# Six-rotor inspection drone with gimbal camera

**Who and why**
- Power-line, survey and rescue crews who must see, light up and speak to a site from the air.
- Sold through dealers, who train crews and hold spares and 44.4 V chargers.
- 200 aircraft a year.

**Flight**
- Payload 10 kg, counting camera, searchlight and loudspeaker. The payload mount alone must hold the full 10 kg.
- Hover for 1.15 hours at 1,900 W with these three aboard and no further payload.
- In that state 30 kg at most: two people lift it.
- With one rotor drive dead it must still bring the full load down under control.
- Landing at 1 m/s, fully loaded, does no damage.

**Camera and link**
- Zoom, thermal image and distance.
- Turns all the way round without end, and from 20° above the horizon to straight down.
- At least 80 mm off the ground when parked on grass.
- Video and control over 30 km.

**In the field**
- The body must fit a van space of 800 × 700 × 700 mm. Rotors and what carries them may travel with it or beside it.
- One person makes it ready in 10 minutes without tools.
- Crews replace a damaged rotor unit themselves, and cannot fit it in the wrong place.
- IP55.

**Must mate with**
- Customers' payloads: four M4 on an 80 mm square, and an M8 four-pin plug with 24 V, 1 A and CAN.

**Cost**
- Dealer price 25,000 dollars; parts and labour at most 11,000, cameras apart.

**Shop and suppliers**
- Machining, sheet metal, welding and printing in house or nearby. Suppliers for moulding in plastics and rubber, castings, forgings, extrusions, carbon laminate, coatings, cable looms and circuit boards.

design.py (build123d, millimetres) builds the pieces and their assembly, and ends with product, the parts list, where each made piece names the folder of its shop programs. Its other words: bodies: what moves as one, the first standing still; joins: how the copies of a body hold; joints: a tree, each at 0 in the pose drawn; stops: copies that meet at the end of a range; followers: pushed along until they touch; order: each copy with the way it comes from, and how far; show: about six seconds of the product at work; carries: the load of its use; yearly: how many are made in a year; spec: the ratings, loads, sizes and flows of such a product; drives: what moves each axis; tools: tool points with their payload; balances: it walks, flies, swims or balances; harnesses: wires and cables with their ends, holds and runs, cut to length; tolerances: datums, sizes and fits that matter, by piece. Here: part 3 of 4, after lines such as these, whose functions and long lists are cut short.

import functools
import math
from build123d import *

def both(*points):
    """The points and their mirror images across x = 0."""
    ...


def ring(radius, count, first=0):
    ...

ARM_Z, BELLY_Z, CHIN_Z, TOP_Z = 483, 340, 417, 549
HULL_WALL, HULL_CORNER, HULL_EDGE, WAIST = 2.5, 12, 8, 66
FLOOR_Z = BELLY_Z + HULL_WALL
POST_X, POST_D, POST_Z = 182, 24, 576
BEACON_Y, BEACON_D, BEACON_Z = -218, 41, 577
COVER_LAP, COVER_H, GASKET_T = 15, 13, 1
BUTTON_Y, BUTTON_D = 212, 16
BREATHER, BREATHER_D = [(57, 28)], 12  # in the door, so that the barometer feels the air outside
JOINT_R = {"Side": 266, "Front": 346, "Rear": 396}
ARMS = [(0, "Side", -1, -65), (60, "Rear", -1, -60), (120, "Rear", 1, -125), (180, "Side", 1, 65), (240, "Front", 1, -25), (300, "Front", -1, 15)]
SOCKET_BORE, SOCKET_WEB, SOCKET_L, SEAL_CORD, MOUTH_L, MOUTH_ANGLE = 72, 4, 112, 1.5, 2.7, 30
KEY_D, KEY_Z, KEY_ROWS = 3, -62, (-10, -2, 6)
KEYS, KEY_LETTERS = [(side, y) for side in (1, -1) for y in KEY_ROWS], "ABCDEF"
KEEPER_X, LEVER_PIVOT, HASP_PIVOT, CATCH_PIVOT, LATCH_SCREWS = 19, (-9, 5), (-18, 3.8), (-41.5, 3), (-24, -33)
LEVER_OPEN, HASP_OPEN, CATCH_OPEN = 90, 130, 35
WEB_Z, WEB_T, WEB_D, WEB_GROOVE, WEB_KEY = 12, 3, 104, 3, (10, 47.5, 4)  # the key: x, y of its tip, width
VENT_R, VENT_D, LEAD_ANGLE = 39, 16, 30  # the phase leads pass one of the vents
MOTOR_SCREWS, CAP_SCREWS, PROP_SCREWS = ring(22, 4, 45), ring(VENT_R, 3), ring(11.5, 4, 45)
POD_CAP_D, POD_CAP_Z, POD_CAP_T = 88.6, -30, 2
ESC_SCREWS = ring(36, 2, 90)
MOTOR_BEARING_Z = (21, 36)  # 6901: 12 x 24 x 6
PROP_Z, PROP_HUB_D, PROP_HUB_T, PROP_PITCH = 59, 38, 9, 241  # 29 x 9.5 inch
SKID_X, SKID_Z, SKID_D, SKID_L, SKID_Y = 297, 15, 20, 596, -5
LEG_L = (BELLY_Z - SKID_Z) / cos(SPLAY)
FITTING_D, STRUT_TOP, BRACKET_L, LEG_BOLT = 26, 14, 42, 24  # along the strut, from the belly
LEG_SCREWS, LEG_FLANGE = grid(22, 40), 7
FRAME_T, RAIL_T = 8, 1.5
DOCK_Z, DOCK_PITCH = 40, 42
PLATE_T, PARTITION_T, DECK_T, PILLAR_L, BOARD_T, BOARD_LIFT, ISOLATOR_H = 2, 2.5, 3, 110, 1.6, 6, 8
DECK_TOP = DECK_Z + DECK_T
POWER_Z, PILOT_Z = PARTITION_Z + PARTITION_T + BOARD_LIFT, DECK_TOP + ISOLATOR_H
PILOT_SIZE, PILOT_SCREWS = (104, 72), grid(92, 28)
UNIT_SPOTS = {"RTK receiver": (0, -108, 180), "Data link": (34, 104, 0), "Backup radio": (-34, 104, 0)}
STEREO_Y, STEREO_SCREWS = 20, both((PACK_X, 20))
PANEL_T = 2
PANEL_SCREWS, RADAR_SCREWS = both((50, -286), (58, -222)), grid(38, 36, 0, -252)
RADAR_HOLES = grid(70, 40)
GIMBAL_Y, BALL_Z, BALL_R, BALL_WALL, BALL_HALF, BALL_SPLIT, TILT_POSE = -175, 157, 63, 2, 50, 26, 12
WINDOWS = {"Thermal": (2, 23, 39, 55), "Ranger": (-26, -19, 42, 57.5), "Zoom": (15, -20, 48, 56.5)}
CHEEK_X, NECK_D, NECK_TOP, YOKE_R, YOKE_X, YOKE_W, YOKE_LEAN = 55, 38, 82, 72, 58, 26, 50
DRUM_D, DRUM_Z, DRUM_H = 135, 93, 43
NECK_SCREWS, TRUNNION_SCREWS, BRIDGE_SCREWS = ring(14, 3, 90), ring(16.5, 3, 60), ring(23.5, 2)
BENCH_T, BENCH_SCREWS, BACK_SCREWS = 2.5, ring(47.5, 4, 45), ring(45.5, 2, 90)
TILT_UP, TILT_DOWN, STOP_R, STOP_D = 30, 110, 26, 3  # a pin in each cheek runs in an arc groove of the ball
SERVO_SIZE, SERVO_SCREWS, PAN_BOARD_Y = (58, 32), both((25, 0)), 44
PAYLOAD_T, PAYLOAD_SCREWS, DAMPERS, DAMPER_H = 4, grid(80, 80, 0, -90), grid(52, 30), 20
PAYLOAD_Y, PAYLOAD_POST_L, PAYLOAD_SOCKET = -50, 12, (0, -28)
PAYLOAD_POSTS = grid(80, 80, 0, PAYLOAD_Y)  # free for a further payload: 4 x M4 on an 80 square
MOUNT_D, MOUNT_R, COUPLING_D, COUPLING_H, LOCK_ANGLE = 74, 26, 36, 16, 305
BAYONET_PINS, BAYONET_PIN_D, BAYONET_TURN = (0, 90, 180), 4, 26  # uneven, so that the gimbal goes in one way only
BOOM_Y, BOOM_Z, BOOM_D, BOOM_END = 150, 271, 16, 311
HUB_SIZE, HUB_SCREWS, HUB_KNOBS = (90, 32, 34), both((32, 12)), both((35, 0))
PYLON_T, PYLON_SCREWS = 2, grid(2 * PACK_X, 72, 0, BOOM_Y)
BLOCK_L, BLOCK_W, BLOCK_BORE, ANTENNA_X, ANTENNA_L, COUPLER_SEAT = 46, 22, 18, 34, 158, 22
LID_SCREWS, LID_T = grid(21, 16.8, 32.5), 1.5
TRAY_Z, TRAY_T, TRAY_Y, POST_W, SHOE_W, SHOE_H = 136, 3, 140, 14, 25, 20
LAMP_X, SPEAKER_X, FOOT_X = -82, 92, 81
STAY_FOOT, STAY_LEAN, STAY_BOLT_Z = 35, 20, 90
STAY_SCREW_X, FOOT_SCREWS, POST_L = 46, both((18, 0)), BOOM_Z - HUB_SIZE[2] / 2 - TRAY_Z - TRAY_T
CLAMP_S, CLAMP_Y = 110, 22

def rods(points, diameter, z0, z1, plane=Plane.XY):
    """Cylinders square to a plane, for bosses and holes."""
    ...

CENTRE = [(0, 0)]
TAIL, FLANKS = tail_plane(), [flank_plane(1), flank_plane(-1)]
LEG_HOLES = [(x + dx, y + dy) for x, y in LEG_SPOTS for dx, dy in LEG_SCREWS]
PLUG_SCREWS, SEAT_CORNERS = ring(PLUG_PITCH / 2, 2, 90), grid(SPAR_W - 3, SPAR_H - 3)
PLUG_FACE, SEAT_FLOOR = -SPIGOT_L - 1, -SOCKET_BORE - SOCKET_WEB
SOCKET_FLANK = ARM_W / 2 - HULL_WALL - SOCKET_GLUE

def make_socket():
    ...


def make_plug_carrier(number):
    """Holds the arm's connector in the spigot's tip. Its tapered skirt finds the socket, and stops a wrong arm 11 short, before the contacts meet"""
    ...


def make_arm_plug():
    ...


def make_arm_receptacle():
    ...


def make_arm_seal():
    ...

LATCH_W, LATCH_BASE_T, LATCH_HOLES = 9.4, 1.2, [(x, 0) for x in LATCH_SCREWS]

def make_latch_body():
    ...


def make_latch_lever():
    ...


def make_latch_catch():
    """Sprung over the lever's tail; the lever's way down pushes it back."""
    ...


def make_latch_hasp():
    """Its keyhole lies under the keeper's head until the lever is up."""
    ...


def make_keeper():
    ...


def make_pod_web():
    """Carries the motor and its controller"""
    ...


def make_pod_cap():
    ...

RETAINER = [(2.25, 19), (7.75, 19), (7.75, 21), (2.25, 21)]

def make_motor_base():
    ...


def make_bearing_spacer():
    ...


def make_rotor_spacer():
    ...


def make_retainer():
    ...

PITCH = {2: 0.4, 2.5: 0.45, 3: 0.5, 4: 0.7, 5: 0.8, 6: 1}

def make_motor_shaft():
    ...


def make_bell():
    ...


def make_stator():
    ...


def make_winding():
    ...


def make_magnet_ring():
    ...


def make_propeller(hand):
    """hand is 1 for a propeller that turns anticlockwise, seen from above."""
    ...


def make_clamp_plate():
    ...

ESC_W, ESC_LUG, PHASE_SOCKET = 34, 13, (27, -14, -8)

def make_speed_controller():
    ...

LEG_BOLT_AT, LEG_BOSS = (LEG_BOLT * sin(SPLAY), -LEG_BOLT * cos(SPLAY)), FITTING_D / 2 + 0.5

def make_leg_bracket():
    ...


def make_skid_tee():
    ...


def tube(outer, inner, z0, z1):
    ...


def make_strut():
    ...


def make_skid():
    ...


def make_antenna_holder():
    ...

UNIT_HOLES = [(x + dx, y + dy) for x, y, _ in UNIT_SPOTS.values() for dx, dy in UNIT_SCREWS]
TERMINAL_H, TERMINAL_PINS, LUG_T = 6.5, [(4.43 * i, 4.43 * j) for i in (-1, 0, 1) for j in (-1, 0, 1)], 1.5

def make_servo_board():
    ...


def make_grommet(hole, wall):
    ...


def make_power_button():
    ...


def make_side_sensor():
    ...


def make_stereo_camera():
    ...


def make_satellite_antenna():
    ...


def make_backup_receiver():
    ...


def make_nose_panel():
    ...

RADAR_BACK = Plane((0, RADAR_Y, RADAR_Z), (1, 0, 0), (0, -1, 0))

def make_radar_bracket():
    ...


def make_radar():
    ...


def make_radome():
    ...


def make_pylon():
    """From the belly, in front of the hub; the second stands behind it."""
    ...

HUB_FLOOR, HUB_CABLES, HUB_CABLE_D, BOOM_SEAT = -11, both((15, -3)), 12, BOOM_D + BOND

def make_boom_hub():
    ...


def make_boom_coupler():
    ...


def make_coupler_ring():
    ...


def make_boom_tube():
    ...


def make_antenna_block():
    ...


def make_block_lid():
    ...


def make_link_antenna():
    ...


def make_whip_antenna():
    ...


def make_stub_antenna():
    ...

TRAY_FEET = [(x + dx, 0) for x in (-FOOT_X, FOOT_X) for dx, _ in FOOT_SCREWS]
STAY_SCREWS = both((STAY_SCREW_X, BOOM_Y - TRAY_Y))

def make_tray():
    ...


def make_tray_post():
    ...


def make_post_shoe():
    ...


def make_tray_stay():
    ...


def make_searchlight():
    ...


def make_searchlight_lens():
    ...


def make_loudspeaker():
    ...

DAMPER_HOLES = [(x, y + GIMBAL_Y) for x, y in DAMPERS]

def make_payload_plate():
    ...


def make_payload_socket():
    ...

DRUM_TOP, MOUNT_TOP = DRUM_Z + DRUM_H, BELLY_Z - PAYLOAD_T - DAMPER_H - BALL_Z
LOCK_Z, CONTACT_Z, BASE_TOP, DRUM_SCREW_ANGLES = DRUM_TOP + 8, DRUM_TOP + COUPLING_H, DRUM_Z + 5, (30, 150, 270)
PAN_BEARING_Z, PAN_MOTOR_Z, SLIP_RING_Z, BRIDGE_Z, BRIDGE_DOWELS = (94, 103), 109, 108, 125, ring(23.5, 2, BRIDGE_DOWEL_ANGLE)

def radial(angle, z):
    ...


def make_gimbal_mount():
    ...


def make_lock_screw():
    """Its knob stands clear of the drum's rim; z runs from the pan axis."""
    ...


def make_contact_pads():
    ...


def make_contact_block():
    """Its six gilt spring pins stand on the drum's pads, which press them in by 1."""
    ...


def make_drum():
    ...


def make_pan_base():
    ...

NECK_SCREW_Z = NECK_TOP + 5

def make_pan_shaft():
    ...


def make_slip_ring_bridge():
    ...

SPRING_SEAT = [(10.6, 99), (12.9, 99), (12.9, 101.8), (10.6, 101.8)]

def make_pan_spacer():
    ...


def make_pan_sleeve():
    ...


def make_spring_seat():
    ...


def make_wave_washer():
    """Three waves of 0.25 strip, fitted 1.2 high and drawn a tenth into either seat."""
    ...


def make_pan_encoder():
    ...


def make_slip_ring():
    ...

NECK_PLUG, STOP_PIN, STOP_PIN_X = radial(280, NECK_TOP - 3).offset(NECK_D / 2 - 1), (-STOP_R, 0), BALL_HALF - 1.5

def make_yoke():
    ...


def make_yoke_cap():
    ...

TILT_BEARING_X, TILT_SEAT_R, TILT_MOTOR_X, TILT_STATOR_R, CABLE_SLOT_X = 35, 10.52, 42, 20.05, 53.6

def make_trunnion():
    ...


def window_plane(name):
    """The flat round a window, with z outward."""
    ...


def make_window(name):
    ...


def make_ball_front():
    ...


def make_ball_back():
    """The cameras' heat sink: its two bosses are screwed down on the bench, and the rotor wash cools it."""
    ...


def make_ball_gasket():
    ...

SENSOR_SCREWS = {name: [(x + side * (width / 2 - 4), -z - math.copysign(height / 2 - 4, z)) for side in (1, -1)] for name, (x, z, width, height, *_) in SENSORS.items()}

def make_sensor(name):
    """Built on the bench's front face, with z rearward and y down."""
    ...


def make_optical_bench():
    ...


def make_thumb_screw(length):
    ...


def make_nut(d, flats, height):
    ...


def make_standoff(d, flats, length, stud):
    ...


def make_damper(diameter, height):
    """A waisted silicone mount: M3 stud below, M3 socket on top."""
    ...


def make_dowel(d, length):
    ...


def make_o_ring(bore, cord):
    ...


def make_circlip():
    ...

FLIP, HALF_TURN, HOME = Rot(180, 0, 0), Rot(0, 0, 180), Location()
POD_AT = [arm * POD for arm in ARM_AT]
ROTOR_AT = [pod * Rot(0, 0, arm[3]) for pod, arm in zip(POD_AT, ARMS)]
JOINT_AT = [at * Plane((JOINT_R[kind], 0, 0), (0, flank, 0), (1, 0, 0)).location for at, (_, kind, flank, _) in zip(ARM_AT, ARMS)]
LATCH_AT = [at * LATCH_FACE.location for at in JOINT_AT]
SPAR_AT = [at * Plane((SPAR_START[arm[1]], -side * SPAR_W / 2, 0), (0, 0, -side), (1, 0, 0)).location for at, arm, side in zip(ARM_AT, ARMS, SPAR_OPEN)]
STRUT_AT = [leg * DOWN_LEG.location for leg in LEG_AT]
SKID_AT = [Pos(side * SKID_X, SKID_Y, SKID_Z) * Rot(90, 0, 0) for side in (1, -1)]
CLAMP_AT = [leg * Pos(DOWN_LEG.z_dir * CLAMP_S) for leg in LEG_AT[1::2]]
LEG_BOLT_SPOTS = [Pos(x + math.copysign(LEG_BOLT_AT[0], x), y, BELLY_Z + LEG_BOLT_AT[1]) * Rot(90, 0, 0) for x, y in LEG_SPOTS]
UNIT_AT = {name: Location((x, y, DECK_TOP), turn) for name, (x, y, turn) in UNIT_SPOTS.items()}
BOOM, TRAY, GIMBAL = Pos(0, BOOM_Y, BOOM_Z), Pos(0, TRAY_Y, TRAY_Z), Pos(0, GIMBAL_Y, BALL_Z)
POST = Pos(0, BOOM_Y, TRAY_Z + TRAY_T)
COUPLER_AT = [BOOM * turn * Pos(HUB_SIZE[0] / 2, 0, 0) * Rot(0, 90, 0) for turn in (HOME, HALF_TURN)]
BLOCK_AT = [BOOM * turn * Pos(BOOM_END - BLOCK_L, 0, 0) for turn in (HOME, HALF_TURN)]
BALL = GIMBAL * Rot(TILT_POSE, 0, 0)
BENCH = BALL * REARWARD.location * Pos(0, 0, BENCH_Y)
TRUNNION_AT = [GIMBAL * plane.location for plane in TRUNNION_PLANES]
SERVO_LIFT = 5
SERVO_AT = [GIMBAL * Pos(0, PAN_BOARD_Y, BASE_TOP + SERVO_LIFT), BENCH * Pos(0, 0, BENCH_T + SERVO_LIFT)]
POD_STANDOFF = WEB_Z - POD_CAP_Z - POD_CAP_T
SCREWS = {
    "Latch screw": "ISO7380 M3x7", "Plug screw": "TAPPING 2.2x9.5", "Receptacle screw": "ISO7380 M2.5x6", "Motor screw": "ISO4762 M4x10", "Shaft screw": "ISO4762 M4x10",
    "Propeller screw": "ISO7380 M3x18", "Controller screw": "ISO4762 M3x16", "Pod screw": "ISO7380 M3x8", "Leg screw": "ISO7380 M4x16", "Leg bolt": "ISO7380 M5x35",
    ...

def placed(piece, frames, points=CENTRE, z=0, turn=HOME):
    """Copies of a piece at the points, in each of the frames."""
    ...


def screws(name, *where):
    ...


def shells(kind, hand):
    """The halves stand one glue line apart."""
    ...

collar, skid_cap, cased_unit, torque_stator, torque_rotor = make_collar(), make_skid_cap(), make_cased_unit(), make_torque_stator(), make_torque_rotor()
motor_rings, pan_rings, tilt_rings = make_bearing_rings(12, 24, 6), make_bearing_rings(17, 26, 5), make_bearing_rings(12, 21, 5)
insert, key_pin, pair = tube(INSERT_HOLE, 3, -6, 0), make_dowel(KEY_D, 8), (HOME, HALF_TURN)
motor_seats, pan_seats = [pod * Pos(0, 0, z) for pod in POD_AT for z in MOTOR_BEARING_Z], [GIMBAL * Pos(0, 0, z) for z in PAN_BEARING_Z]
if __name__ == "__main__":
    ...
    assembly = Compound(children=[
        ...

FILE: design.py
        *screws("Autopilot screw", [HOME], PILOT_SCREWS, PILOT_Z + BOARD_T + 2),  # Autopilot screw
        UNIT_AT["RTK receiver"] * cased_unit,  # RTK receiver-1
        UNIT_AT["Data link"] * cased_unit,  # Data link-1
        UNIT_AT["Backup radio"] * cased_unit,  # Backup radio-1
        *screws("Radio screw", [HOME], UNIT_HOLES, DECK_TOP + 3),  # Radio screw
        *placed(make_satellite_antenna(), [HOME], both((POST_X, 0)), POST_Z),  # Satellite antenna
        Pos(0, BEACON_Y, BEACON_Z) * make_backup_receiver(),  # Backup receiver-1
        Pos(0, BUTTON_Y, TOP_Z) * make_power_button(),  # Power button-1
        Pos(0, BUTTON_Y, TOP_Z - HULL_WALL - 3) * make_nut(16, 19, 3),  # Button nut-1
        *placed(make_side_sensor(), [flank.location for flank in FLANKS]),  # Side sensor
        Pos(0, STEREO_Y, BELLY_Z) * make_stereo_camera(),  # Stereo camera-1
        *screws("Stereo screw", [HOME], STEREO_SCREWS, BELLY_Z - 3, FLIP),  # Stereo screw
        Pos(0, 0, CHIN_Z - PANEL_T) * make_nose_panel(),  # Nose panel-1
        *screws("Panel screw", [HOME], PANEL_SCREWS, CHIN_Z - PANEL_T, FLIP),  # Panel screw
        HOME * make_radar_bracket(),  # Radar bracket-1
        *screws("Bracket screw", [HOME], RADAR_SCREWS, CHIN_Z - PANEL_T - PLATE_T, FLIP),  # Bracket screw
        RADAR_BACK.location * make_radar(),  # Radar-1
        RADAR_BACK.location * make_radome(),  # Radome-1
        *screws("Radar screw", [RADAR_BACK.location], RADAR_HOLES, -PLATE_T, FLIP),  # Radar screw

        *placed(make_socket(), JOINT_AT),  # Arm socket
        *placed(make_arm_receptacle(), JOINT_AT),  # Arm receptacle
        *screws("Receptacle screw", JOINT_AT, PLUG_SCREWS, 2 - SOCKET_BORE),  # Receptacle screw
        *[at * Plane((side * SOCKET_FLANK, y, KEY_Z), z_dir=(-side, 0, 0)).location * key_pin for at, (side, y) in zip(JOINT_AT, KEYS)],  # Key pin
        *placed(make_latch_body(), LATCH_AT),  # Latch body
        *placed(make_latch_lever(), LATCH_AT),  # Latch lever
        *placed(make_latch_catch(), LATCH_AT),  # Latch catch
        *placed(make_latch_hasp(), LATCH_AT),  # Latch hasp
        *screws("Latch screw", LATCH_AT, LATCH_HOLES, LATCH_BASE_T),  # Latch screw
        *placed(make_keeper(), LATCH_AT, [(KEEPER_X, 0)]),  # Keeper
        *placed(collar, JOINT_AT[:4]),  # Collar
        *placed(collar, JOINT_AT[4:]),  # Red collar
        *placed(make_arm_seal(), JOINT_AT),  # Arm seal
        JOINT_AT[0] * make_plug_carrier(1),  # Plug carrier A-1
        JOINT_AT[1] * make_plug_carrier(2),  # Plug carrier B-1
        JOINT_AT[2] * make_plug_carrier(3),  # Plug carrier C-1
        JOINT_AT[3] * make_plug_carrier(4),  # Plug carrier D-1
        JOINT_AT[4] * make_plug_carrier(5),  # Plug carrier E-1
        JOINT_AT[5] * make_plug_carrier(6),  # Plug carrier F-1
        *placed(make_arm_plug(), JOINT_AT),  # Arm plug
        *screws("Plug screw", JOINT_AT, PLUG_SCREWS, PLUG_FACE - 2, FLIP),  # Plug screw
        *shells("Side", "left"),  # Side arm left shell
        *shells("Side", "right"),  # Side arm right shell
        *shells("Rear", "left"),  # Rear arm left shell
        *shells("Rear", "right"),  # Rear arm right shell
        *shells("Front", "left"),  # Front arm left shell
        *shells("Front", "right"),  # Front arm right shell
        *placed(make_pod_web(), POD_AT, z=WEB_Z),  # Pod web
        *placed(make_grommet(VENT_D, WEB_T), POD_AT, ring(VENT_R, 1, LEAD_ANGLE), WEB_Z),  # Web grommet
        *placed(make_speed_controller(), POD_AT),  # Speed controller
        *screws("Controller screw", POD_AT, ESC_SCREWS, WEB_Z - ESC_LUG, FLIP),  # Controller screw
        *placed(make_standoff(3, 5.5, POD_STANDOFF, 5), POD_AT, CAP_SCREWS, WEB_Z, FLIP),  # Pod standoff
        *placed(make_pod_cap(), POD_AT, z=POD_CAP_Z),  # Pod cap
        *screws("Pod screw", POD_AT, CAP_SCREWS, POD_CAP_Z, FLIP),  # Pod screw
        *placed(make_motor_base(), POD_AT),  # Motor base
        *screws("Motor screw", POD_AT, MOTOR_SCREWS, WEB_Z, FLIP),  # Motor screw
        *placed(make_stator(), POD_AT),  # Stator
        *placed(make_winding(), POD_AT),  # Winding
        *placed(motor_rings[0], motor_seats),  # Motor bearing inner
        *placed(motor_rings[1], motor_seats),  # Motor bearing outer
        *placed(make_bearing_spacer(), POD_AT),  # Bearing spacer
        *placed(make_circlip(), POD_AT, z=MOTOR_BEARING_Z[0]),  # Circlip
        *placed(make_motor_shaft(), ROTOR_AT),  # Motor shaft
        *placed(make_rotor_spacer(), motor_seats, z=6),  # Rotor spacer
        *placed(make_retainer(), ROTOR_AT),  # Retainer
        *screws("Shaft screw", ROTOR_AT, CENTRE, RETAINER[0][1], FLIP),  # Shaft screw
        *placed(make_bell(), ROTOR_AT),  # Bell
        *placed(make_magnet_ring(), ROTOR_AT),  # Magnet ring
        *placed(make_propeller(1), ROTOR_AT[::2], z=PROP_Z),  # Propeller CCW
        *placed(make_propeller(-1), ROTOR_AT[1::2], z=PROP_Z),  # Propeller CW
        *placed(make_clamp_plate(), ROTOR_AT, z=PROP_Z + PROP_HUB_T),  # Clamp plate
        *screws("Propeller screw", ROTOR_AT, PROP_SCREWS, PROP_Z + PROP_HUB_T + PLATE_T),  # Propeller screw

        *placed(make_leg_bracket(), STRUT_AT),  # Leg bracket
        *screws("Leg screw", [HOME], LEG_HOLES, BELLY_Z - LEG_FLANGE, FLIP),  # Leg screw
        *placed(make_strut(), STRUT_AT, z=STRUT_TOP),  # Strut
        *screws("Leg bolt", LEG_BOLT_SPOTS, CENTRE, LEG_BOSS),  # Leg bolt
        *placed(make_nut(5, 8, 6.2), LEG_BOLT_SPOTS, CENTRE, -LEG_BOSS, FLIP),  # Leg nut

        *placed(make_skid_tee(), STRUT_AT, CENTRE, LEG_L, FLIP),  # Skid tee
        *placed(make_skid(), SKID_AT, z=-SKID_L / 2),  # Skid
        *placed(skid_cap, SKID_AT, z=SKID_L / 2),  # Red skid cap
        *placed(skid_cap, SKID_AT, CENTRE, -SKID_L / 2, FLIP),  # Skid cap
        *placed(make_antenna_holder(), CLAMP_AT),  # Antenna holder
        CLAMP_AT[0] * Pos(0, CLAMP_Y, -8) * make_whip_antenna(),  # Whip antenna-1
        CLAMP_AT[1] * Pos(0, CLAMP_Y, -8) * make_stub_antenna(),  # Stub antenna-1
        *placed(make_nut(6, 10, 3), CLAMP_AT, [(0, CLAMP_Y)], -2),  # Antenna nut

        *placed(make_pylon(), [BOOM * turn for turn in pair]),  # Pylon
        *screws("Pylon screw", [HOME], PYLON_SCREWS, BELLY_Z - PYLON_T, FLIP),  # Pylon screw
        BOOM * make_boom_hub(),  # Boom hub-1
        *placed(make_grommet(HUB_CABLE_D, HUB_SIZE[2] / 2 + HUB_FLOOR), [BOOM], HUB_CABLES, -HUB_SIZE[2] / 2),  # Hub grommet
        *screws("Hub screw", [BOOM * turn * Plane.XZ.location for turn in pair], HUB_SCREWS, HUB_SIZE[1] / 2 + PYLON_T),  # Hub screw
        *placed(make_boom_coupler(), COUPLER_AT),  # Boom coupler
        *placed(make_thumb_screw(10), [BOOM], HUB_KNOBS, -BOOM_D / 2 - 10, FLIP),  # Boom screw
        *placed(make_coupler_ring(), COUPLER_AT),  # Coupler ring
        *placed(make_boom_tube(), COUPLER_AT, z=COUPLER_SEAT),  # Boom tube
        *placed(make_antenna_block(), BLOCK_AT),  # Antenna block
        *placed(make_block_lid(), BLOCK_AT, z=BLOCK_W / 2),  # Block lid
        *screws("Lid screw", BLOCK_AT, LID_SCREWS, BLOCK_W / 2 + LID_T),  # Lid screw
        *placed(make_link_antenna(), BLOCK_AT, [(ANTENNA_X, 0)], -BLOCK_W / 2),  # Link antenna
        POST * make_tray_post(),  # Tray post-1
        POST * make_post_shoe(),  # Post shoe-1
        *screws("Post screw", [BOOM * Pos(0, 0, HUB_FLOOR), POST * Pos(0, 0, -TRAY_T) * FLIP]),  # Post screw
        TRAY * make_tray(),  # Tray-1
        *placed(make_tray_stay(), [POST * turn for turn in pair]),  # Tray stay
        *screws("Stay screw", [TRAY], STAY_SCREWS, TRAY_T + RAIL_T),  # Stay screw
        *screws("Stay bolt", [POST * Plane.YZ.location], [(0, STAY_BOLT_Z)], POST_W / 2 + RAIL_T),  # Stay bolt
        *placed(make_nut(3, 5.5, 4), [POST * Plane.YZ.location], [(0, STAY_BOLT_Z)], -POST_W / 2 - RAIL_T, FLIP),  # Stay nut
        TRAY * Pos(-FOOT_X, 0, TRAY_T) * make_searchlight(),  # Searchlight-1
        TRAY * Pos(-FOOT_X, 0, TRAY_T) * make_searchlight_lens(),  # Searchlight lens-1
        TRAY * Pos(FOOT_X, 0, TRAY_T) * make_loudspeaker(),  # Loudspeaker-1
        *screws("Foot screw", [TRAY], TRAY_FEET, 0, FLIP),  # Foot screw

        Pos(0, 0, BELLY_Z - PAYLOAD_T) * make_payload_plate(),  # Payload plate-1
        *screws("Payload screw", [HOME], PAYLOAD_SCREWS, BELLY_Z - PAYLOAD_T, FLIP),  # Payload screw
        *placed(make_standoff(4, 8, PAYLOAD_POST_L, 14), [HOME], PAYLOAD_POSTS, BELLY_Z - PAYLOAD_T, FLIP),  # Payload post
        Pos(*PAYLOAD_SOCKET, BELLY_Z) * make_payload_socket(),  # Payload socket-1
        Pos(*PAYLOAD_SOCKET, FLOOR_Z) * make_nut(8, 11, 2.5),  # Socket nut-1
        *placed(make_damper(14, DAMPER_H), [HOME], DAMPER_HOLES, BELLY_Z - PAYLOAD_T, FLIP),  # Damper
        GIMBAL * make_gimbal_mount(),  # Gimbal mount-1
        *screws("Mount screw", [GIMBAL], DAMPERS, MOUNT_TOP - 4, FLIP),  # Mount screw
        GIMBAL * radial(LOCK_ANGLE, LOCK_Z).location * make_lock_screw(),  # Lock screw-1
        GIMBAL * Pos(0, 0, CONTACT_Z) * make_contact_block(),  # Contact block-1
        GIMBAL * Pos(0, 0, CONTACT_Z) * make_contact_pads(),  # Contact pads-1
        GIMBAL * Pos(0, 0, CONTACT_Z + 0.6) * make_o_ring(30, 1.5),  # Coupling seal-1
        *placed(make_dowel(BAYONET_PIN_D, 12), [GIMBAL * radial(angle, LOCK_Z).location for angle in BAYONET_PINS], z=13),  # Bayonet pin
        GIMBAL * make_drum(),  # Drum-1
        *screws("Drum screw", [GIMBAL * radial(angle, DRUM_Z + 2.5).location for angle in DRUM_SCREW_ANGLES], CENTRE, DRUM_D / 2),  # Drum screw
        GIMBAL * make_pan_base(),  # Pan base-1
        *placed(pan_rings[0], pan_seats),  # Pan bearing inner
        *placed(pan_rings[1], pan_seats),  # Pan bearing outer
        GIMBAL * make_pan_shaft(),  # Pan shaft-1
        GIMBAL * make_pan_spacer(),  # Pan spacer-1
        GIMBAL * make_pan_sleeve(),  # Pan sleeve-1
        GIMBAL * make_spring_seat(),  # Spring seat-1
        GIMBAL * Pos(0, 0, SPRING_SEAT[-1][1]) * make_wave_washer(),  # Wave washer-1
        GIMBAL * Pos(0, 0, PAN_MOTOR_Z) * torque_stator,  # Pan stator-1
        GIMBAL * Pos(0, 0, PAN_MOTOR_Z + 0.5) * torque_rotor,  # Pan rotor-1
        GIMBAL * Pos(0, 0, PAN_MOTOR_Z + 7.5) * make_nut(17, 21, 3),  # Pan nut-1
        GIMBAL * tube(22, 15.55, BRIDGE_Z - 5, BRIDGE_Z - 3),  # Pan encoder ring-1
        GIMBAL * Pos(0, 0, BRIDGE_Z) * make_pan_encoder(),  # Pan encoder-1
        GIMBAL * Pos(0, 0, BRIDGE_Z) * make_slip_ring_bridge(),  # Slip ring bridge-1
        *screws("Bridge screw", [GIMBAL], BRIDGE_SCREWS, BRIDGE_Z + PLATE_T),  # Bridge screw
        *placed(make_dowel(2, 6), [GIMBAL], BRIDGE_DOWELS, BRIDGE_Z - 4),  # Bridge dowel
        GIMBAL * make_slip_ring(),  # Slip ring-1
        GIMBAL * rods(CENTRE, 8, SLIP_RING_Z - 6, SLIP_RING_Z),  # Slip ring rotor-1
        GIMBAL * Pos(0, 0, SLIP_RING_Z - 3) * make_o_ring(8, 3),  # Drive ring-1
        *placed(make_standoff(2.5, 4.5, SERVO_LIFT, 3), SERVO_AT, SERVO_SCREWS, -SERVO_LIFT),  # Servo standoff
        *placed(make_servo_board(), SERVO_AT),  # Servo board
        *screws("Servo board screw", SERVO_AT, SERVO_SCREWS, BOARD_T),  # Servo board screw
        GIMBAL * make_yoke(),  # Yoke-1
        *placed(insert, [GIMBAL], NECK_SCREWS, NECK_TOP),  # Neck insert
        *screws("Neck screw", [GIMBAL], NECK_SCREWS, NECK_SCREW_Z),  # Neck screw
        *placed(tube(3, 2, -4, 0), TRUNNION_AT, TRUNNION_SCREWS, CHEEK_X),  # Cheek insert
        *placed(make_dowel(STOP_D, 6), TRUNNION_AT, [STOP_PIN], STOP_PIN_X),  # Stop pin
        *screws("Purge screw", [GIMBAL * NECK_PLUG.location]),  # Purge screw
        *placed(make_trunnion(), TRUNNION_AT),  # Trunnion
        *screws("Trunnion screw", TRUNNION_AT, TRUNNION_SCREWS, CHEEK_X + 2),  # Trunnion screw
        *placed(make_yoke_cap(), TRUNNION_AT),  # Yoke cap
        *placed(tilt_rings[0], TRUNNION_AT, z=TILT_BEARING_X),  # Tilt bearing inner
        *placed(tilt_rings[1], TRUNNION_AT, z=TILT_BEARING_X),  # Tilt bearing outer
        TRUNNION_AT[0] * Pos(0, 0, TILT_MOTOR_X) * torque_stator,  # Tilt stator-1
        TRUNNION_AT[0] * Pos(0, 0, TILT_MOTOR_X) * torque_rotor,  # Tilt rotor-1
        TRUNNION_AT[1] * Pos(0, 0, TILT_MOTOR_X) * tube(40, 25, 0, 6),  # Tilt encoder-1
        TRUNNION_AT[1] * Pos(0, 0, TILT_MOTOR_X) * tube(24, 17.04, 2, 7),  # Tilt encoder ring-1
        BALL * make_ball_front(),  # Ball front-1
        BALL * make_ball_back(),  # Ball back-1
        BENCH * Pos(0, 0, BENCH_T - GASKET_T) * make_ball_gasket(),  # Ball gasket-1
        BALL * make_window("Thermal"),  # Thermal window-1
        BALL * make_window("Ranger"),  # Ranger window-1
        BALL * make_window("Zoom"),  # Zoom window-1
        BENCH * make_optical_bench(),  # Optical bench-1
        BENCH * make_sensor("Zoom"),  # Zoom camera-1
        BENCH * make_sensor("Thermal"),  # Thermal camera-1
        BENCH * make_sensor("Ranger"),  # Rangefinder-1
        *screws("Sensor screw", [BENCH], sum(SENSOR_SCREWS.values(), []), BENCH_T),  # Sensor screw
        *screws("Ball screw", [BENCH], BENCH_SCREWS, BENCH_T),  # Ball screw
        *placed(tube(7, 3.2, 0, 0.5), [BENCH], BACK_SCREWS, BENCH_T + 2.5),  # Back washer
        *screws("Back screw", [BENCH], BACK_SCREWS, BENCH_T + 3),  # Back screw
    ])


# ---------------------------------------------------------------- pieces

ALLOY, HARD_ALLOY, SHEET, COMPOSITE = "aluminium 6061-T6", "aluminium 7075-T6", "aluminium 5052-H32", "PA6-GF30"
GREY, PALE, BLACK, RED, BRIGHT = "#636b76 paint", "#dfe2e6 paint", "#1b1d22 anodised aluminium", "#c0202a anodised aluminium", "aluminium"


def made(material, finish, *names, folder=None):
    return {name: {"folder": folder or name.lower().replace(" ", "_"), "material": material, "finish": finish} for name in names}


def bought(what, finish, grams, *threads, **more):
    return {"bought": what, "finish": finish, "grams": grams, **({"threads": sum(threads, [])} if threads else {}), **more}


def thread(d, z0, z1, points=CENTRE, male=False):
    return [{"male": male, "d": d, "pitch": PITCH.get(d, 1), "from": [x, y, z0], "to": [x, y, z1]} for x, y in points]


def standoff(d, length, stud, grams):
    return bought(f"aluminium hexagon spacer M{d} x {length}, male and female", BRIGHT, grams, thread(d, 0, -stud, male=True), thread(d, length, max(length - 10, 0.8)), material=ALLOY)


def damper(diameter, height, grams):
    return bought(f"silicone vibration mount {diameter} x {height}, M3 stud and socket", "black rubber", grams, thread(3, 0, -4, male=True), thread(3, height, height - 5.5))


STATOR = "wound outrunner motor stator 8016, 36 slots, 100 rpm/V, 48 V 1500 W"
LATCH = "stainless over-centre toggle latch 70 mm with sprung safety catch"
SLIP_RING = "capsule slip ring 12.4 mm, 6 ways, 2 A"
DOCK = "blind-mate battery socket with potted leads, 2 sprung louvre contacts and 2 data contacts, 60 V 120 A"
RADAR = "77 GHz obstacle radar, CAN, 24 V 4 W"
LAMP = "LED searchlight with driver, CAN, 24 V 20 W"
TORQUE_MOTOR = "frameless torque motor 4007, 14 poles, 24 V 6 W, 0.1 N m"
PIECES = {
    **made(COMPOSITE, GREY, "Lower hull", "Upper hull", *[f"{kind} arm {hand} shell" for kind in JOINT_R for hand in ("left", "right")]),
    **made("PA12", GREY, "Top cover", "Battery door"),
    **made("PA12", PALE, "Yoke", "Yoke cap", "Ball front"), **made("aluminium A356", PALE, "Ball back"),
    **made("PA12", "black plastic", *[f"Plug carrier {letter}" for letter in KEY_LETTERS], "Pack guide", "Autopilot cover", "Antenna holder", "Post shoe"),
    **made(COMPOSITE, "black plastic", "Pod cap"),
    **made("PC", "black plastic", "Nose panel"),
    **made("foam", "black rubber", "Cover gasket", "Door gasket", "Ball gasket", "Battery pad"),
    **made(ALLOY, BRIGHT, *[f"{kind} spar" for kind in JOINT_R]),
    **made("rubber EPDM", "#55585a rubber", "Skid cap"), **made("rubber EPDM", "#d2323c rubber", "Red skid cap", folder="skid_cap"),
    **made(ALLOY, BLACK, "Collar", "Motor base", "Clamp plate", "Boom tube", "Boom hub", "Antenna block", "Block lid", "Tray", "Tray post",
           "Payload plate", "Drum", "Pan base", "Partition", "Deck", "Optical bench"),
    **made(ALLOY, "#3a3f48 anodised aluminium", "Bell"), **made(ALLOY, RED, "Red collar", folder="collar"),
    **made(ALLOY, BRIGHT, "Arm socket", "Pod web", "Bearing spacer", "Rotor spacer", "Retainer", "Boom coupler", "Coupler ring", "Pan shaft", "Pan spacer", "Pan sleeve", "Spring seat",
           "Trunnion", "Slip ring bridge"),
    **made(ALLOY, "#4a1218 anodised aluminium", "Gimbal mount"), **made(HARD_ALLOY, "#46484c anodised aluminium", "Skid"),
    **made(HARD_ALLOY, BLACK, "Strut"), **made(HARD_ALLOY, BRIGHT, "Floor frame"),
    **made(SHEET, BLACK, "Battery rail", "Radar bracket", "Pylon", "Tray stay"),
    **made("aluminium A356", BRIGHT, "Leg bracket", "Skid tee"),  # the foundry hardens them to T6, a step that is not listed
    **made("stainless steel 303", "stainless steel", "Motor shaft"),
    **made("FR4", "green plastic", "Power board", "Autopilot board", "Servo board"),
    **{name: {"bought": f"{size}", "finish": "stainless steel"} for name, size in SCREWS.items()},
    "Leg bolt": {"bought": SCREWS["Leg bolt"], "finish": "blackened steel"},
    "Latch screw": bought("stainless button head screw M3 x 8, cut to 7", "stainless steel", 0.6, thread(3, 0, -7, male=True)),
    "Leg nut": {"bought": "ISO7040 M5"}, "Stay nut": {"bought": "ISO10511 M3"}, "Antenna nut": {"bought": "ISO4035 M6"},
    **{f"{place} insert": {"bought": "INSERT M3x6"} for place in ("Nose", "Cover", "Neck")},
    "Cheek insert": {"bought": "INSERT M2x4"}, "Clinch nut": {"bought": "CLINCH M4"}, "Sealing washer": {"bought": "NYLON M4"},
    "Back washer": {"bought": "NYLON M3"}, "Coupling seal": {"bought": "ORING 30x1.5"}, "Drive ring": {"bought": "ORING 8x3"},
    **{name: {"bought": f"ISO2338 {size}", "finish": "stainless steel"} for name, size in
       (("Key pin", "3x8"), ("Spar dowel", "3x45"), ("Bayonet pin", "4x12"), ("Bridge dowel", "2x6"), ("Stop pin", "3x6"))},
    "Wave washer": bought("bearing preload wave washer 25.4 x 21.6 x 0.25, 2.5 high when free, 25 N", "steel", 0.3, material="spring steel", flexible=True),
    "Breather": bought("screw-in membrane vent M12 x 1 with its seal", "black plastic", 2, thread(BREATHER_D, 0, -7, male=True)),
    "Breather nut": bought("panel nut M12 x 1", "stainless steel", 2, thread(BREATHER_D, 0, 3)),
    "Circlip": bought("circlip DIN 472 24 x 1.2", "blackened steel", 1.4, material="spring steel", flexible=True),
    "Button nut": bought("panel nut M16 x 1", "stainless steel", 2.5, thread(16, 0, 3)),
    **{f"{name} bearing {part}": {"bought": f"BEARING {size}"} for name, size in (("Motor", 6901), ("Pan", 6803), ("Tilt", 6801)) for part in ("inner", "outer")},  # all 2RS
    "Rivet nut": bought("stainless closed-end rivet nut M4 with a seal under its head", "stainless steel", 1.5, thread(4, GASKET_T, -9)),
    **dict.fromkeys(("Door screw", "Boom screw"), bought("stainless knurled thumb screw M4 x 10 with locking patch", "blackened steel", 7, thread(4, 0, -10, male=True))),
    "Lock screw": bought("long-necked thumb screw M5 with stainless cone point and locking patch", "#4a1218 anodised aluminium", 11, thread(5, 29, 18, male=True)),
    "Contact block": bought("sealed spring-contact block with potted leads, 6 ways, 2 A", "black plastic", 7),
    "Contact pads": bought("sealed contact pad disc with potted leads, 6 ways, 2 A", "black plastic", 5),
    "Payload post": standoff(4, PAYLOAD_POST_L, 14, 2),
    "Payload socket": bought("sealed M8 panel socket, 4 pins, with cap and potted lead, 24 V 1 A", "black plastic", 5, thread(8, 0, 8, male=True)),
    "Socket nut": bought("panel nut M8 x 1", "stainless steel", 1, thread(8, 0, 2.5)),
    "Power terminal": bought("tinned brass board terminal M5, 85 A", "tin", 5, thread(5, TERMINAL_H, 0.5), material="brass C360"),
    "Pan nut": bought("thin lock nut M17 x 1", "stainless steel", 4, thread(17, 0, 3)),
    "Pillar": standoff(4, PILLAR_L, 6, 12), "Board standoff": standoff(2.5, BOARD_LIFT, 3, 0.3),
    "Pod standoff": standoff(3, POD_STANDOFF, 5, 2.7), "Servo standoff": standoff(2.5, SERVO_LIFT, 3, 0.2),
    "Isolator": damper(7, ISOLATOR_H, 1.5), "Damper": damper(14, DAMPER_H, 6),
    "Grommet": bought("EPDM grommet for a 14 mm hole", "black rubber", 0.6, material="rubber EPDM"),
    "Web grommet": bought("EPDM grommet for a 16 mm hole", "black rubber", 0.8, material="rubber EPDM"),
    "Hub grommet": bought("EPDM grommet for a 12 mm hole", "black rubber", 0.8, material="rubber EPDM"),
    "Arm seal": bought("silicone O-ring 38 x 1.5", "black rubber", 0.3, material="silicone"),
    "Battery": bought("hard-cased lithium battery pack 12S, 44.4 V 25 Ah, with protection board, fuse, thermistor, ideal-diode output and isolated CAN", "#25282d plastic", 4000),
    "Battery socket": bought(DOCK, "black plastic", 28, thread(3, 0, -7, both((DOCK_PITCH / 2, 0)))),
    "Battery contact": bought(DOCK, "copper", 0.3, material="phosphor bronze", flexible=True),
    "Arm plug": bought("sealed blind-mate panel plug with potted leads, 2 x 40 A and 2 signal contacts, 60 V", "yellow plastic", 12),
    "Arm receptacle": bought("sealed blind-mate panel receptacle with potted leads, 2 x 40 A and 2 signal contacts, 60 V", "yellow plastic", 11),
    **{f"Latch {name}": bought(LATCH, "#c4b990 stainless steel", grams, material="stainless steel 304") for name, grams in (("body", 4), ("lever", 4), ("hasp", 6), ("catch", 1))},
    "Keeper": bought("stainless latch keeper, headed, M3", "stainless steel", 2.5, thread(3, 0, -4, male=True), material="stainless steel 304"),
    "Stator": bought(STATOR, "steel", 170), "Winding": bought(STATOR, "copper", 90),
    "Magnet ring": bought("motor rotor ring 89 x 23 with 42 neodymium magnets", "blackened steel", 135),
    "Speed controller": bought("potted brushless speed controller with opto-isolated throttle input, 52 V 60 A", BLACK, 75),
    **{f"Propeller {hand}": bought(f"carbon propeller 29 x 9.5 inch, {hand}", "#2a2d33 plastic", 105) for hand in ("CW", "CCW")},
    "RTK receiver": bought("dual-antenna RTK GNSS receiver, CAN, 24 V 2 W", BRIGHT, 60),
    "Data link": bought("video and data radio, 30 km, 24 V 10 W", BLACK, 85),
    "Backup radio": bought("backup telemetry radio with ADS-B receiver, CAN, 5 V 3 W", BLACK, 60),
    "Satellite antenna": bought("helical GNSS antenna 23 x 44 with lead", "#23272e plastic", 20),
    "Backup receiver": bought("GNSS receiver with antenna and compass, CAN, 5 V 1 W", "#23272e plastic", 30),
    "Power button": bought("sealed latching push switch 16 mm, 60 V 0.5 A", "stainless steel", 14, thread(16, 0, -12, male=True)),
    "Side sensor": bought("sealed time-of-flight range sensor, CAN, 24 V 1 W", "black plastic", 10),
    "Stereo camera": bought("downward stereo camera, CAN, 24 V 3 W", "black plastic", 40),
    "Radar": bought(RADAR, BRIGHT, 150, thread(3, 0, 7, RADAR_HOLES)), "Radome": bought(RADAR, "#14161b plastic", 50),
    "Link antenna": bought("glass-fibre rod antenna 1.4 GHz, M6 stud", "#22252c plastic", 30, thread(6, 0, 6, male=True)),
    "Whip antenna": bought("whip antenna 900 MHz, M6 stud", "#22252c plastic", 22, thread(6, 0, 11, male=True)),
    "Stub antenna": bought("stub antenna 1090 MHz, M6 stud", "#22252c plastic", 8, thread(6, 0, 11, male=True)),
    "Searchlight": bought(LAMP, "#3a3c3e paint", 210, thread(3, 0, 7, FOOT_SCREWS), material=ALLOY), "Searchlight lens": bought(LAMP, "#77787a plastic", 14),
    "Loudspeaker": bought("horn loudspeaker with amplifier, CAN, 24 V 20 W", "#16171d plastic", 260, thread(3, 0, 7, FOOT_SCREWS)),
    **{f"{axis} stator": bought(TORQUE_MOTOR, "copper", 30) for axis in ("Pan", "Tilt")},
    **{f"{axis} rotor": bought(TORQUE_MOTOR, "steel", 12) for axis in ("Pan", "Tilt")},
    "Pan encoder": bought("absolute magnetic encoder head, axial, 14 bit, 3.3 V", "green plastic", 2), "Pan encoder ring": bought("encoder magnet ring 22 x 15.5", "blackened steel", 2),
    "Tilt encoder": bought("absolute magnetic encoder head, radial, 14 bit, 3.3 V", "green plastic", 8), "Tilt encoder ring": bought("encoder magnet ring 24 x 17", "blackened steel", 5),
    "Slip ring": bought(SLIP_RING, "black plastic", 7), "Slip ring rotor": bought(SLIP_RING, "black plastic", 1.5),
    "Zoom camera": bought("zoom camera block with video encoder and two sensor inputs, 24 V 7 W", "black plastic", 130, thread(2, 0, -5, SENSOR_SCREWS["Zoom"])),
    "Thermal camera": bought("thermal imager 640 x 512 with lens, 5 V 1 W", BLACK, 65, thread(2, 0, -5, SENSOR_SCREWS["Thermal"])),
    "Rangefinder": bought("laser rangefinder module, 5 V 1 W", BLACK, 35, thread(2, 0, -5, SENSOR_SCREWS["Ranger"])),
    "Thermal window": bought("germanium window 39 x 2", "#686a78 plastic", 12, material="glass"),
    "Ranger window": bought("coated glass window 42 x 2, edged to shape", "#3c4a22 plastic", 6, material="glass"),
    "Zoom window": bought("coated glass window 48 x 2, edged to shape", "#857414 plastic", 9, material="glass"),
}


# ---------------------------------------------------------------- bodies, joins, joints and order

def point(frame, x=0, y=0, z=0):
    return [round(v, 3) for v in (frame * Pos(x, y, z)).position]


def way(frame, x=0, y=0, z=0):
    return [round(v, 6) for v in (frame * Pos(x, y, z)).position - frame.position]


def copies(name, count, index=0):
    """The index-th set of so many copies."""
    return [f"{name}-{index * count + k + 1}" for k in range(count)]


def firsts(*names):
    return [f"{name}-1" for name in names]


def put(what, direction=None, travel=40):
    return {"put": [what] if isinstance(what, str) else what, **({"from": list(direction), "travel": travel} if direction else {})}


def group(name, *steps):
    return {"group": name, "steps": list(steps)}


def bearing(name, number):
    return [f"{name} bearing {part}-{number}" for part in ("inner", "outer")]


UP, DOWN, FORE, AFT, RIGHT, LEFT = (0, 0, 1), (0, 0, -1), (0, -1, 0), (0, 1, 0), (1, 0, 0), (-1, 0, 0)
BODIES, JOINS, JOINTS, DRIVES, FRAME_STEPS, RECEPTACLE_STEPS, LATCH_STEPS, ARM_STEPS, PROPELLER_STEPS = {"hull": ["Lower hull-1"]}, [], [], [], [], [], [], [], []
COLLARS = copies("Collar", 4) + copies("Red collar", 2)


def copies_by_kind(k):
    kind = ARMS[k][1]
    return [f"{kind} {name}-{sum(arm[1] == kind for arm in ARMS[:k + 1])}" for name in ("arm left shell", "arm right shell", "spar")]


def describe_arm(k):
    n, pod, joint = k + 1, POD_AT[k], JOINT_AT[k]
    left, right, spar = copies_by_kind(k)
    collar = COLLARS[k]
    propeller = f"Propeller {'CW' if k % 2 else 'CCW'}-{k // 2 + 1}"
    up, down, outward, inward, flank = way(pod, z=1), way(pod, z=-1), way(joint, z=1), way(joint, z=-1), way(joint, x=1)

    def own(*names):
        return [f"{name}-{n}" for name in names]

    def latch_hinge(name, on, pivot, sense, swing):
        return {"name": f"{name} {n}", "type": "hinge", "on": on, "moves": f"{name} {n}", "at": point(LATCH_AT[k], pivot[0], 0, pivot[1]), "axis": way(LATCH_AT[k], y=sense), "range": [0, swing]}

    carrier = f"Plug carrier {KEY_LETTERS[k]}-1"
    BODIES.update({f"{name} {n}": own(f"Latch {name}") for name in ("catch", "lever", "hasp")})
    BODIES[f"arm {n}"] = [left, right, collar, carrier, *own("Keeper", "Arm seal", "Arm plug", "Pod web", "Web grommet", "Speed controller", "Pod cap", "Motor base", "Stator", "Winding", "Bearing spacer", "Circlip"),
                          *[c for name, count in (("Plug screw", 2), ("Controller screw", 2), ("Pod standoff", 3), ("Pod screw", 3), ("Motor screw", 4), ("Motor bearing outer", 2)) for c in copies(name, count, k)]]
    BODIES[f"rotor {n}"] = [*own("Bell", "Motor shaft", "Retainer", "Shaft screw", "Magnet ring", "Clamp plate"), propeller, *copies("Propeller screw", 4, k), *copies("Motor bearing inner", 2, k), *copies("Rotor spacer", 2, k)]
    JOINS.extend([*pair, "glue"] for pair in [
        (left, right), (left, collar), (right, collar), (left, *own("Pod web")), (right, *own("Pod web")), (collar, carrier), (spar, *own("Arm socket")),
        ("Lower hull-1", *own("Arm socket")), ("Upper hull-1", *own("Arm socket")), own("Stator", "Motor base"), own("Magnet ring", "Bell")])
    JOINS.extend([*pair, "press"] for pair in [own("Motor shaft", "Bell"), own("Key pin", "Arm socket"), *[(outer, *own("Motor base")) for outer in copies("Motor bearing outer", 2, k)],
                                               *[(piece, spar) for piece in copies("Clinch nut", 4, k) + copies("Spar dowel", 2, k)]])
    JOINTS.extend([
        {**latch_hinge("catch", "hull", CATCH_PIVOT, -1, CATCH_OPEN), "holds_by": own("Latch body", "Latch catch")},
        {**latch_hinge("lever", "hull", LEVER_PIVOT, 1, LEVER_OPEN), "after": {f"catch {n}": CATCH_OPEN}, "holds_by": own("Latch catch", "Latch lever")},
        latch_hinge("hasp", f"lever {n}", HASP_PIVOT, -1, HASP_OPEN),
        {"name": f"arm plug {n}", "type": "slide", "on": "hull", "moves": f"arm {n}", "at": point(joint), "axis": outward, "range": [0, 80], "comes_out": True,
         "after": {f"lever {n}": LEVER_OPEN, f"hasp {n}": HASP_OPEN}, "holds_by": own("Latch hasp", "Keeper")},
        {"name": f"rotor {n}", "type": "hinge", "on": f"arm {n}", "moves": f"rotor {n}", "at": point(pod, z=30), "axis": up}])
    DRIVES.append({"joint": f"rotor {n}", "by": own("Stator", "Magnet ring"), "rated": 2, "peak": 3.8, "speed": 22000})  # 21 A and 40 A at 0.095 N m/A; 110 N of thrust at full speed
    FRAME_STEPS.extend([
        group(f"spar {n}", put(spar), put(copies("Clinch nut", 2, 2 * k), way(SPAR_AT[k], x=-1), 12), put(copies("Clinch nut", 2, 2 * k + 1), way(SPAR_AT[k], x=1), 12),
              put(copies("Spar dowel", 2, k), UP, 50), put(own("Arm socket"), outward), put(own("Key pin"), way(joint, x=KEYS[k][0]))),
        put(f"@spar {n}", UP), put(copies("Spar screw", 2, k), DOWN)])
    RECEPTACLE_STEPS.extend([put(own("Arm receptacle"), outward, 100), put(copies("Receptacle screw", 2, k), outward, 90)])
    LATCH_STEPS.extend([put(own("Latch body", "Latch lever", "Latch hasp", "Latch catch"), flank, 15), put(copies("Latch screw", 2, k), flank, 15)])
    ARM_STEPS.extend([
        group(f"bell {n}", put(own("Bell")), put(own("Motor shaft"), up, 60), put(own("Magnet ring"), down), put(f"Rotor spacer-{2 * n}", down)),
        group(f"motor {n}", put(own("Motor base")), put(bearing("Motor", 2 * n), down), put([*own("Bearing spacer"), f"Rotor spacer-{2 * n - 1}"], down), put(bearing("Motor", 2 * n - 1), down),
              put(own("Circlip"), down), put(own("Stator", "Winding"), up), put(f"@bell {n}", up, 50), put(own("Retainer"), down), put(own("Shaft screw"), down)),
        group(f"root {n}", put(collar), put(own("Arm seal"), inward, 70), put(carrier, inward), put(own("Arm plug"), inward), put(copies("Plug screw", 2, k), inward), put(own("Keeper"), flank)),
        group(f"arm {n}", put(left), put(f"@root {n}", way(pod, y=-1), 60), put(own("Pod web"), way(pod, y=-1), 70), put(right, way(pod, y=-1), 70),
              put(own("Web grommet"), up), put(f"@motor {n}", up, 60), put(copies("Motor screw", 4, k), down, 60), put(own("Speed controller"), down, 60), put(copies("Controller screw", 2, k), down, 60),
              put(copies("Pod standoff", 3, k), down, 60), put(own("Pod cap"), down), put(copies("Pod screw", 3, k), down)),
        {**put(f"@arm {n}", outward, 90), "aside": {f"Latch hasp-{n}": way(joint, x=12)}}])  # with the latch open
    PROPELLER_STEPS.extend([put(propeller, up), put(own("Clamp plate"), up), put(copies("Propeller screw", 4, k), up)])


for index in range(len(ARMS)):
    describe_arm(index)

WINDOW_COPIES, TILT_RANGE = [f"{name} window-1" for name in WINDOWS], [-TILT_UP - TILT_POSE, TILT_DOWN - TILT_POSE]
BODIES["yoke"] = [*firsts("Yoke", "Pan shaft", "Pan spacer", "Pan sleeve", "Pan rotor", "Pan nut", "Pan encoder ring", "Slip ring rotor", "Drive ring", "Purge screw", "Tilt rotor", "Tilt encoder ring"),
                  *[c for name, count in (("Pan bearing inner", 2), ("Tilt bearing inner", 2), ("Neck insert", 3), ("Neck screw", 3), ("Cheek insert", 6), ("Trunnion", 2), ("Trunnion screw", 6), ("Yoke cap", 2), ("Stop pin", 2))
                    for c in copies(name, count)]]
BODIES["ball"] = [*firsts("Ball front", "Ball back", "Ball gasket", "Tilt stator", "Tilt encoder", "Optical bench", "Zoom camera", "Thermal camera", "Rangefinder"), *WINDOW_COPIES, "Servo board-2",
                  *copies("Tilt bearing outer", 2), *copies("Sensor screw", 6), *copies("Ball screw", 4), *copies("Back screw", 2), *copies("Back washer", 2),
                  *copies("Servo standoff", 2, 1), *copies("Servo board screw", 2, 1)]
JOINTS += [{"name": "pan", "type": "hinge", "on": "hull", "moves": "yoke", "at": point(GIMBAL, z=BASE_TOP), "axis": UP},
           {"name": "tilt", "type": "hinge", "on": "yoke", "moves": "ball", "at": point(GIMBAL), "axis": RIGHT, "range": TILT_RANGE}]
DRIVES += [{"joint": "pan", "by": firsts("Pan stator", "Pan rotor"), "rated": 0.1, "peak": 0.25, "speed": 120},
           {"joint": "tilt", "by": firsts("Tilt rotor", "Tilt stator"), "rated": 0.1, "peak": 0.25, "speed": 120}]
# The inserts are melted into their bosses ("press"), and the rivet nuts are upset behind the wall ("crimp")
# Side sensors and top antennas lie in silicone, and gaskets, pads and yoke caps on adhesive film; all peel off for service ("glue")
# After wiring, the grommets, the arms' bulkheads and the stereo camera's cable hole are filled with silicone, which is not drawn
JOINS += [[piece, host, how] for host, how, pieces in [
    ("Lower hull-1", "glue", [*firsts("Upper hull", "Floor frame", "Door gasket"), *copies("Side sensor", 2)]),
    ("Lower hull-1", "press", copies("Nose insert", 8)), ("Lower hull-1", "crimp", copies("Rivet nut", 3)),
    ("Upper hull-1", "glue", [*firsts("Backup receiver", "Cover gasket"), *copies("Satellite antenna", 2)]), ("Upper hull-1", "press", copies("Cover insert", 8)),
    *[(f"Skid tee-{k + 1}", "glue", [f"Strut-{k + 1}", f"Skid-{k // 2 + 1}"]) for k in range(4)],
    *[(f"Skid-{n}", "press", [f"Skid cap-{n}", f"Red skid cap-{n}"]) for n in (1, 2)],
    *[(f"Strut-{2 * n}", "glue", [f"Antenna holder-{n}"]) for n in (1, 2)],
    *[(f"Boom coupler-{n}", "glue", [f"Coupler ring-{n}", f"Boom tube-{n}"]) for n in (1, 2)],
    *[(f"Boom tube-{n}", "glue", [f"Antenna block-{n}"]) for n in (1, 2)], ("Tray post-1", "glue", firsts("Post shoe")),
    ("Pan base-1", "press", ["Pan bearing outer-1", *copies("Bridge dowel", 2)]), ("Pan base-1", "glue", firsts("Pan stator")), ("Pan shaft-1", "glue", firsts("Pan rotor", "Pan encoder ring")),
    ("Drive ring-1", "press", firsts("Slip ring rotor", "Pan shaft")), ("Power board-1", "solder", copies("Power terminal", 4)),
    ("Drum-1", "press", copies("Bayonet pin", 3)), ("Drum-1", "glue", firsts("Contact pads")), ("Gimbal mount-1", "glue", firsts("Contact block")),
    ("Battery door-1", "glue", copies("Battery pad", 2)), ("Slip ring bridge-1", "glue", firsts("Slip ring", "Pan encoder")),
    ("Yoke-1", "press", [*copies("Neck insert", 3), *copies("Cheek insert", 6)]), ("Yoke-1", "glue", [*copies("Yoke cap", 2), *copies("Stop pin", 2)]),
    ("Trunnion-1", "glue", firsts("Tilt rotor")), ("Trunnion-2", "glue", firsts("Tilt encoder ring")),
    ("Ball front-1", "glue", [*WINDOW_COPIES, *firsts("Tilt stator", "Tilt encoder"), *copies("Tilt bearing outer", 2)])] for piece in pieces]

BEHIND, AHEAD, TAILWARD = way(BENCH, z=1), way(BENCH, z=-1), way(TAIL.location, z=1)
ORDER = [
    put("Lower hull-1"), put(copies("Nose insert", 8), DOWN), put(copies("Rivet nut", 3), TAILWARD), put(copies("Grommet", 4), DOWN), put("Floor frame-1", UP, 160),
    put("Payload socket-1", DOWN), put("Socket nut-1", UP),
    *[put(f"Side sensor-{k + 1}", way(flank.location, z=1)) for k, flank in enumerate(FLANKS)],
    *[step for k in range(2) for step in (
        group(f"rail {k + 1}", put(f"Battery rail-{k + 1}"), put([f"Battery socket-{k + 1}", *copies("Battery contact", 2, k)], FORE), put(copies("Dock screw", 2, k), AFT)),
        put(f"@rail {k + 1}", UP, 160))],
    put(copies("Rail screw", 6), UP), put(copies("Pillar", 4), UP),
    group("centre frame", put("Partition-1"), *FRAME_STEPS, put(copies("Board standoff", 8), UP), put(copies("Pack guide", 2), DOWN), put(copies("Guide screw", 4), DOWN)),
    put("@centre frame", UP, 60), put(copies("Pillar screw", 4), UP),
    group("upper hull", put("Upper hull-1"), put(copies("Cover insert", 8), UP), put([*copies("Satellite antenna", 2), *firsts("Backup receiver", "Power button")], UP), put("Button nut-1", DOWN, 80)),
    put("@upper hull", UP, 60), *RECEPTACLE_STEPS,
    put("Stereo camera-1", DOWN), put(copies("Stereo screw", 2), DOWN),
    put(copies("Leg bracket", 4), DOWN), put(copies("Leg screw", 16), DOWN),
    *[put(copies("Strut", 2, k), way(STRUT_AT[2 * k], z=1)) for k in range(2)], put(copies("Leg bolt", 4), FORE), put(copies("Leg nut", 4), AFT),
    *[step for k in range(2) for step in (  # the tees are bonded on the bolted struts, which line them up
        put(f"Antenna holder-{k + 1}", way(STRUT_AT[2 * k], z=1), 280),
        group(f"skid {k + 1}", put(f"Skid-{k + 1}"), put(f"Skid tee-{2 * k + 1}", FORE, 260), put(f"Skid tee-{2 * k + 2}", AFT, 260), put(f"Red skid cap-{k + 1}", FORE), put(f"Skid cap-{k + 1}", AFT)),
        put(f"@skid {k + 1}", way(STRUT_AT[2 * k], z=1)))],
    put(firsts("Whip antenna", "Stub antenna"), DOWN, 20), put(copies("Antenna nut", 2), UP, 15),
    put("Nose panel-1", DOWN), put(copies("Panel screw", 4), DOWN),
    group("radar", put("Radar bracket-1"), put(firsts("Radar", "Radome"), FORE, 80), put(copies("Radar screw", 4), AFT)), put("@radar", DOWN), put(copies("Bracket screw", 4), DOWN),
    group("tray", put("Tray-1"), put("Tray post-1", UP), put("Post screw-2", DOWN), put("Post shoe-1", UP, 120), put("Tray stay-1", RIGHT), put("Tray stay-2", LEFT), put(copies("Stay screw", 2), UP),
          put("Stay bolt-1", RIGHT), put("Stay nut-1", LEFT), put(firsts("Searchlight", "Searchlight lens"), UP), put("Loudspeaker-1", UP), put(copies("Foot screw", 4), DOWN)),
    group("boom", put("Boom hub-1"), put(copies("Hub grommet", 2), DOWN), put("@tray", DOWN), put("Post screw-1", UP),
          *[put(f"{name}-{n}", side, 60) for n, side in ((1, RIGHT), (2, LEFT)) for name in ("Boom coupler", "Coupler ring", "Boom tube", "Antenna block")],
          put(copies("Boom screw", 2), DOWN, 15), put(copies("Link antenna", 2), DOWN), put("Pylon-1", FORE), put(copies("Hub screw", 2), FORE), put("Pylon-2", AFT), put(copies("Hub screw", 2, 1), AFT)),
    put("@boom", DOWN, 20), put(copies("Pylon screw", 4), DOWN, 20),

    put("Payload plate-1", DOWN), put(copies("Payload screw", 4), DOWN), put(copies("Payload post", 4), DOWN), put(copies("Damper", 4), DOWN),
    group("mount", put("Gimbal mount-1"), put("Contact block-1", UP)), put("@mount", DOWN), put(copies("Mount screw", 4), DOWN),
    group("bench", put("Optical bench-1"), put(firsts("Zoom camera", "Thermal camera", "Rangefinder"), AHEAD), put(copies("Sensor screw", 6), BEHIND), put(copies("Servo standoff", 2, 1), BEHIND),
          put("Servo board-2", BEHIND), put(copies("Servo board screw", 2, 1), BEHIND)),
    group("ball", put("Ball front-1"), *[put(f"{name} window-1", way(BALL * window_plane(name).location, z=1)) for name in WINDOWS],
          put(bearing("Tilt", 1), RIGHT), put(bearing("Tilt", 2), LEFT), put("Tilt stator-1", RIGHT), put("Tilt encoder-1", LEFT), put("@bench", BEHIND, 90), put(copies("Ball screw", 4), BEHIND),
          put("Ball gasket-1", BEHIND), put("Ball back-1", BEHIND), put(copies("Back washer", 2), BEHIND), put(copies("Back screw", 2), BEHIND)),
    group("drive trunnion", put("Trunnion-1"), put("Tilt rotor-1", LEFT)), group("cable trunnion", put("Trunnion-2"), put("Tilt encoder ring-1", RIGHT)),
    group("bridge", put("Slip ring bridge-1"), put("Pan encoder-1", DOWN), put(firsts("Slip ring", "Slip ring rotor"), UP), put("Drive ring-1", DOWN)),
    group("drum", put("Drum-1"), *[put(f"Bayonet pin-{k + 1}", way(radial(angle, 0).location, z=1)) for k, angle in enumerate(BAYONET_PINS)], put("Contact pads-1", UP), put("Coupling seal-1", UP)),
    group("pan base", put("Pan base-1"), put(bearing("Pan", 1), UP), put(firsts("Pan sleeve", "Spring seat"), UP), put("Wave washer-1", UP), put(bearing("Pan", 2), UP), put("Pan stator-1", UP),
          put(copies("Bridge dowel", 2), UP), put(copies("Servo standoff", 2), UP), put("Servo board-1", UP), put(copies("Servo board screw", 2), UP)),
    group("gimbal", put("Yoke-1"), put(copies("Neck insert", 3), UP), put(copies("Cheek insert", 3), RIGHT), put(copies("Cheek insert", 3, 1), LEFT), put("@ball", DOWN, 130),
          put("@drive trunnion", RIGHT), put("@cable trunnion", LEFT), put(copies("Trunnion screw", 3), RIGHT), put(copies("Trunnion screw", 3, 1), LEFT),
          put("Pan shaft-1", UP), put(copies("Neck screw", 3), UP), put("@pan base", UP), *[put(c, UP) for c in firsts("Pan spacer", "Pan rotor", "Pan nut", "Pan encoder ring")],
          put("@bridge", UP), put(copies("Bridge screw", 2), UP), put("Stop pin-1", RIGHT), put("Stop pin-2", LEFT), put("Yoke cap-1", RIGHT), put("Yoke cap-2", LEFT),
          put("Purge screw-1", way(NECK_PLUG.location, z=1)), put("@drum", UP, 60),
          *[put(f"Drum screw-{k + 1}", way(radial(angle, 0).location, z=1)) for k, angle in enumerate(DRUM_SCREW_ANGLES)]),
    {**put("@gimbal", DOWN), "turn": {"at": point(GIMBAL), "axis": UP, "angle": BAYONET_TURN}}, put("Lock screw-1", way(radial(LOCK_ANGLE, 0).location, z=1)),
    group("power board", put("Power board-1"), put(copies("Power terminal", 4), UP)),
    put("@power board", UP, 130), put(copies("Power board screw", 8), UP), put(copies("Terminal screw", 4), UP),
    group("deck", put("Deck-1"), put(copies("Isolator", 4), UP), put("Autopilot board-1", UP), put("Autopilot cover-1", UP), put(copies("Autopilot screw", 4), UP),
          put(firsts(*UNIT_SPOTS), UP), put(copies("Radio screw", 6), UP)),
    put("@deck", UP, 80), put(copies("Deck screw", 12), UP),
    put(copies("Block lid", 2), UP), put(copies("Lid screw", 8), UP),
    put("Cover gasket-1", UP), put("Top cover-1", UP), put(copies("Cover screw", 8), UP),
    *LATCH_STEPS, *ARM_STEPS,
    put("Door gasket-1", TAILWARD), put(copies("Battery", 2), AFT, 420),
    group("door", put("Battery door-1"), put(copies("Battery pad", 2), FORE), put("Breather-1", TAILWARD), put("Breather nut-1", way(TAIL.location, z=-1), 70)),
    put("@door", AFT, 80), put(copies("Sealing washer", 3), TAILWARD), put(copies("Door screw", 3), TAILWARD),
    *PROPELLER_STEPS]


# ---------------------------------------------------------------- wiring
# VBAT, 44.4 V from two packs: 80 A in fully loaded hover, which either can give alone, 240 A for seconds. Each pack feeds through its own ideal diode, so that neither charges the other.
# The power button works the main switch on the power board, which cuts every drive; the regulators start once it is fully on.
# Each rotor: 40 A fuse, XT60 outlet, 12 AWG pair, arm connector, 12 AWG pair, speed controller, three phase leads. Its own throttle pair from the autopilot runs beside them.
# +5VA and +5VB, 2 A each, from two regulators: either keeps autopilot, backup receiver and backup radio alive. These and the packs share the inner CAN bus, which stays in the hull.
# +24V, 4 A, from a third: RTK receiver and data link (+24VR), radar, side sensors and stereo camera (+24VS); 21 W in all.
# +24VP, 4 A, from a fourth: gimbal (+24VG), lamp (+24VL), loudspeaker (+24VH) and payload socket (+24VX); 85 W in all.
# Each branch has its polyfuse. All that runs on 24 V shares the outer CAN bus. Both buses run at 250 kbit/s, where stubs of a metre do no harm.
# Gimbal: spring contacts in the coupling, pan servo board, slip ring, tilt servo board, zoom camera. Each servo board drives its motor and reads its encoder.
PACK_VOLTS, HOVER_AMPS, RATED_AMPS = 44.4, 13.4, 21  # an arm's supply in loaded hover, and its motor's rating
CAN, INNER_CAN, PHASES, ENCODER = ["CANH", "CANL"], ["CAN2H", "CAN2L"], ["U", "V", "W"], ["+3V3", "ENC_CLOCK", "ENC_DATA", "GND"]
THROTTLES = [f"THROTTLE{k + 1}" for k in range(len(ARMS))]


def bus(rail, data=CAN):
    return [rail, *data, "GND"]


VIDEO = [*CAN, "VIDEO_P", "VIDEO_N"]
VIDEO_BUS, SENSOR_BUS, BACKUP_BUS = bus("+24V", VIDEO), bus("+24VS"), bus("+5VR", INNER_CAN)
PILOT_FEED = ["+5VA", "+5VB", "+24V", "+24VP", "GND", "GND", "ISENSE", "VSENSE", *INNER_CAN, *THROTTLES, *CAN, "GND", "GND"]
OUTLETS = [(62, 38), (62, 81), (-62, 81), (-62, 38), (-62, -48), (62, -48)]  # on the power board, arm by arm
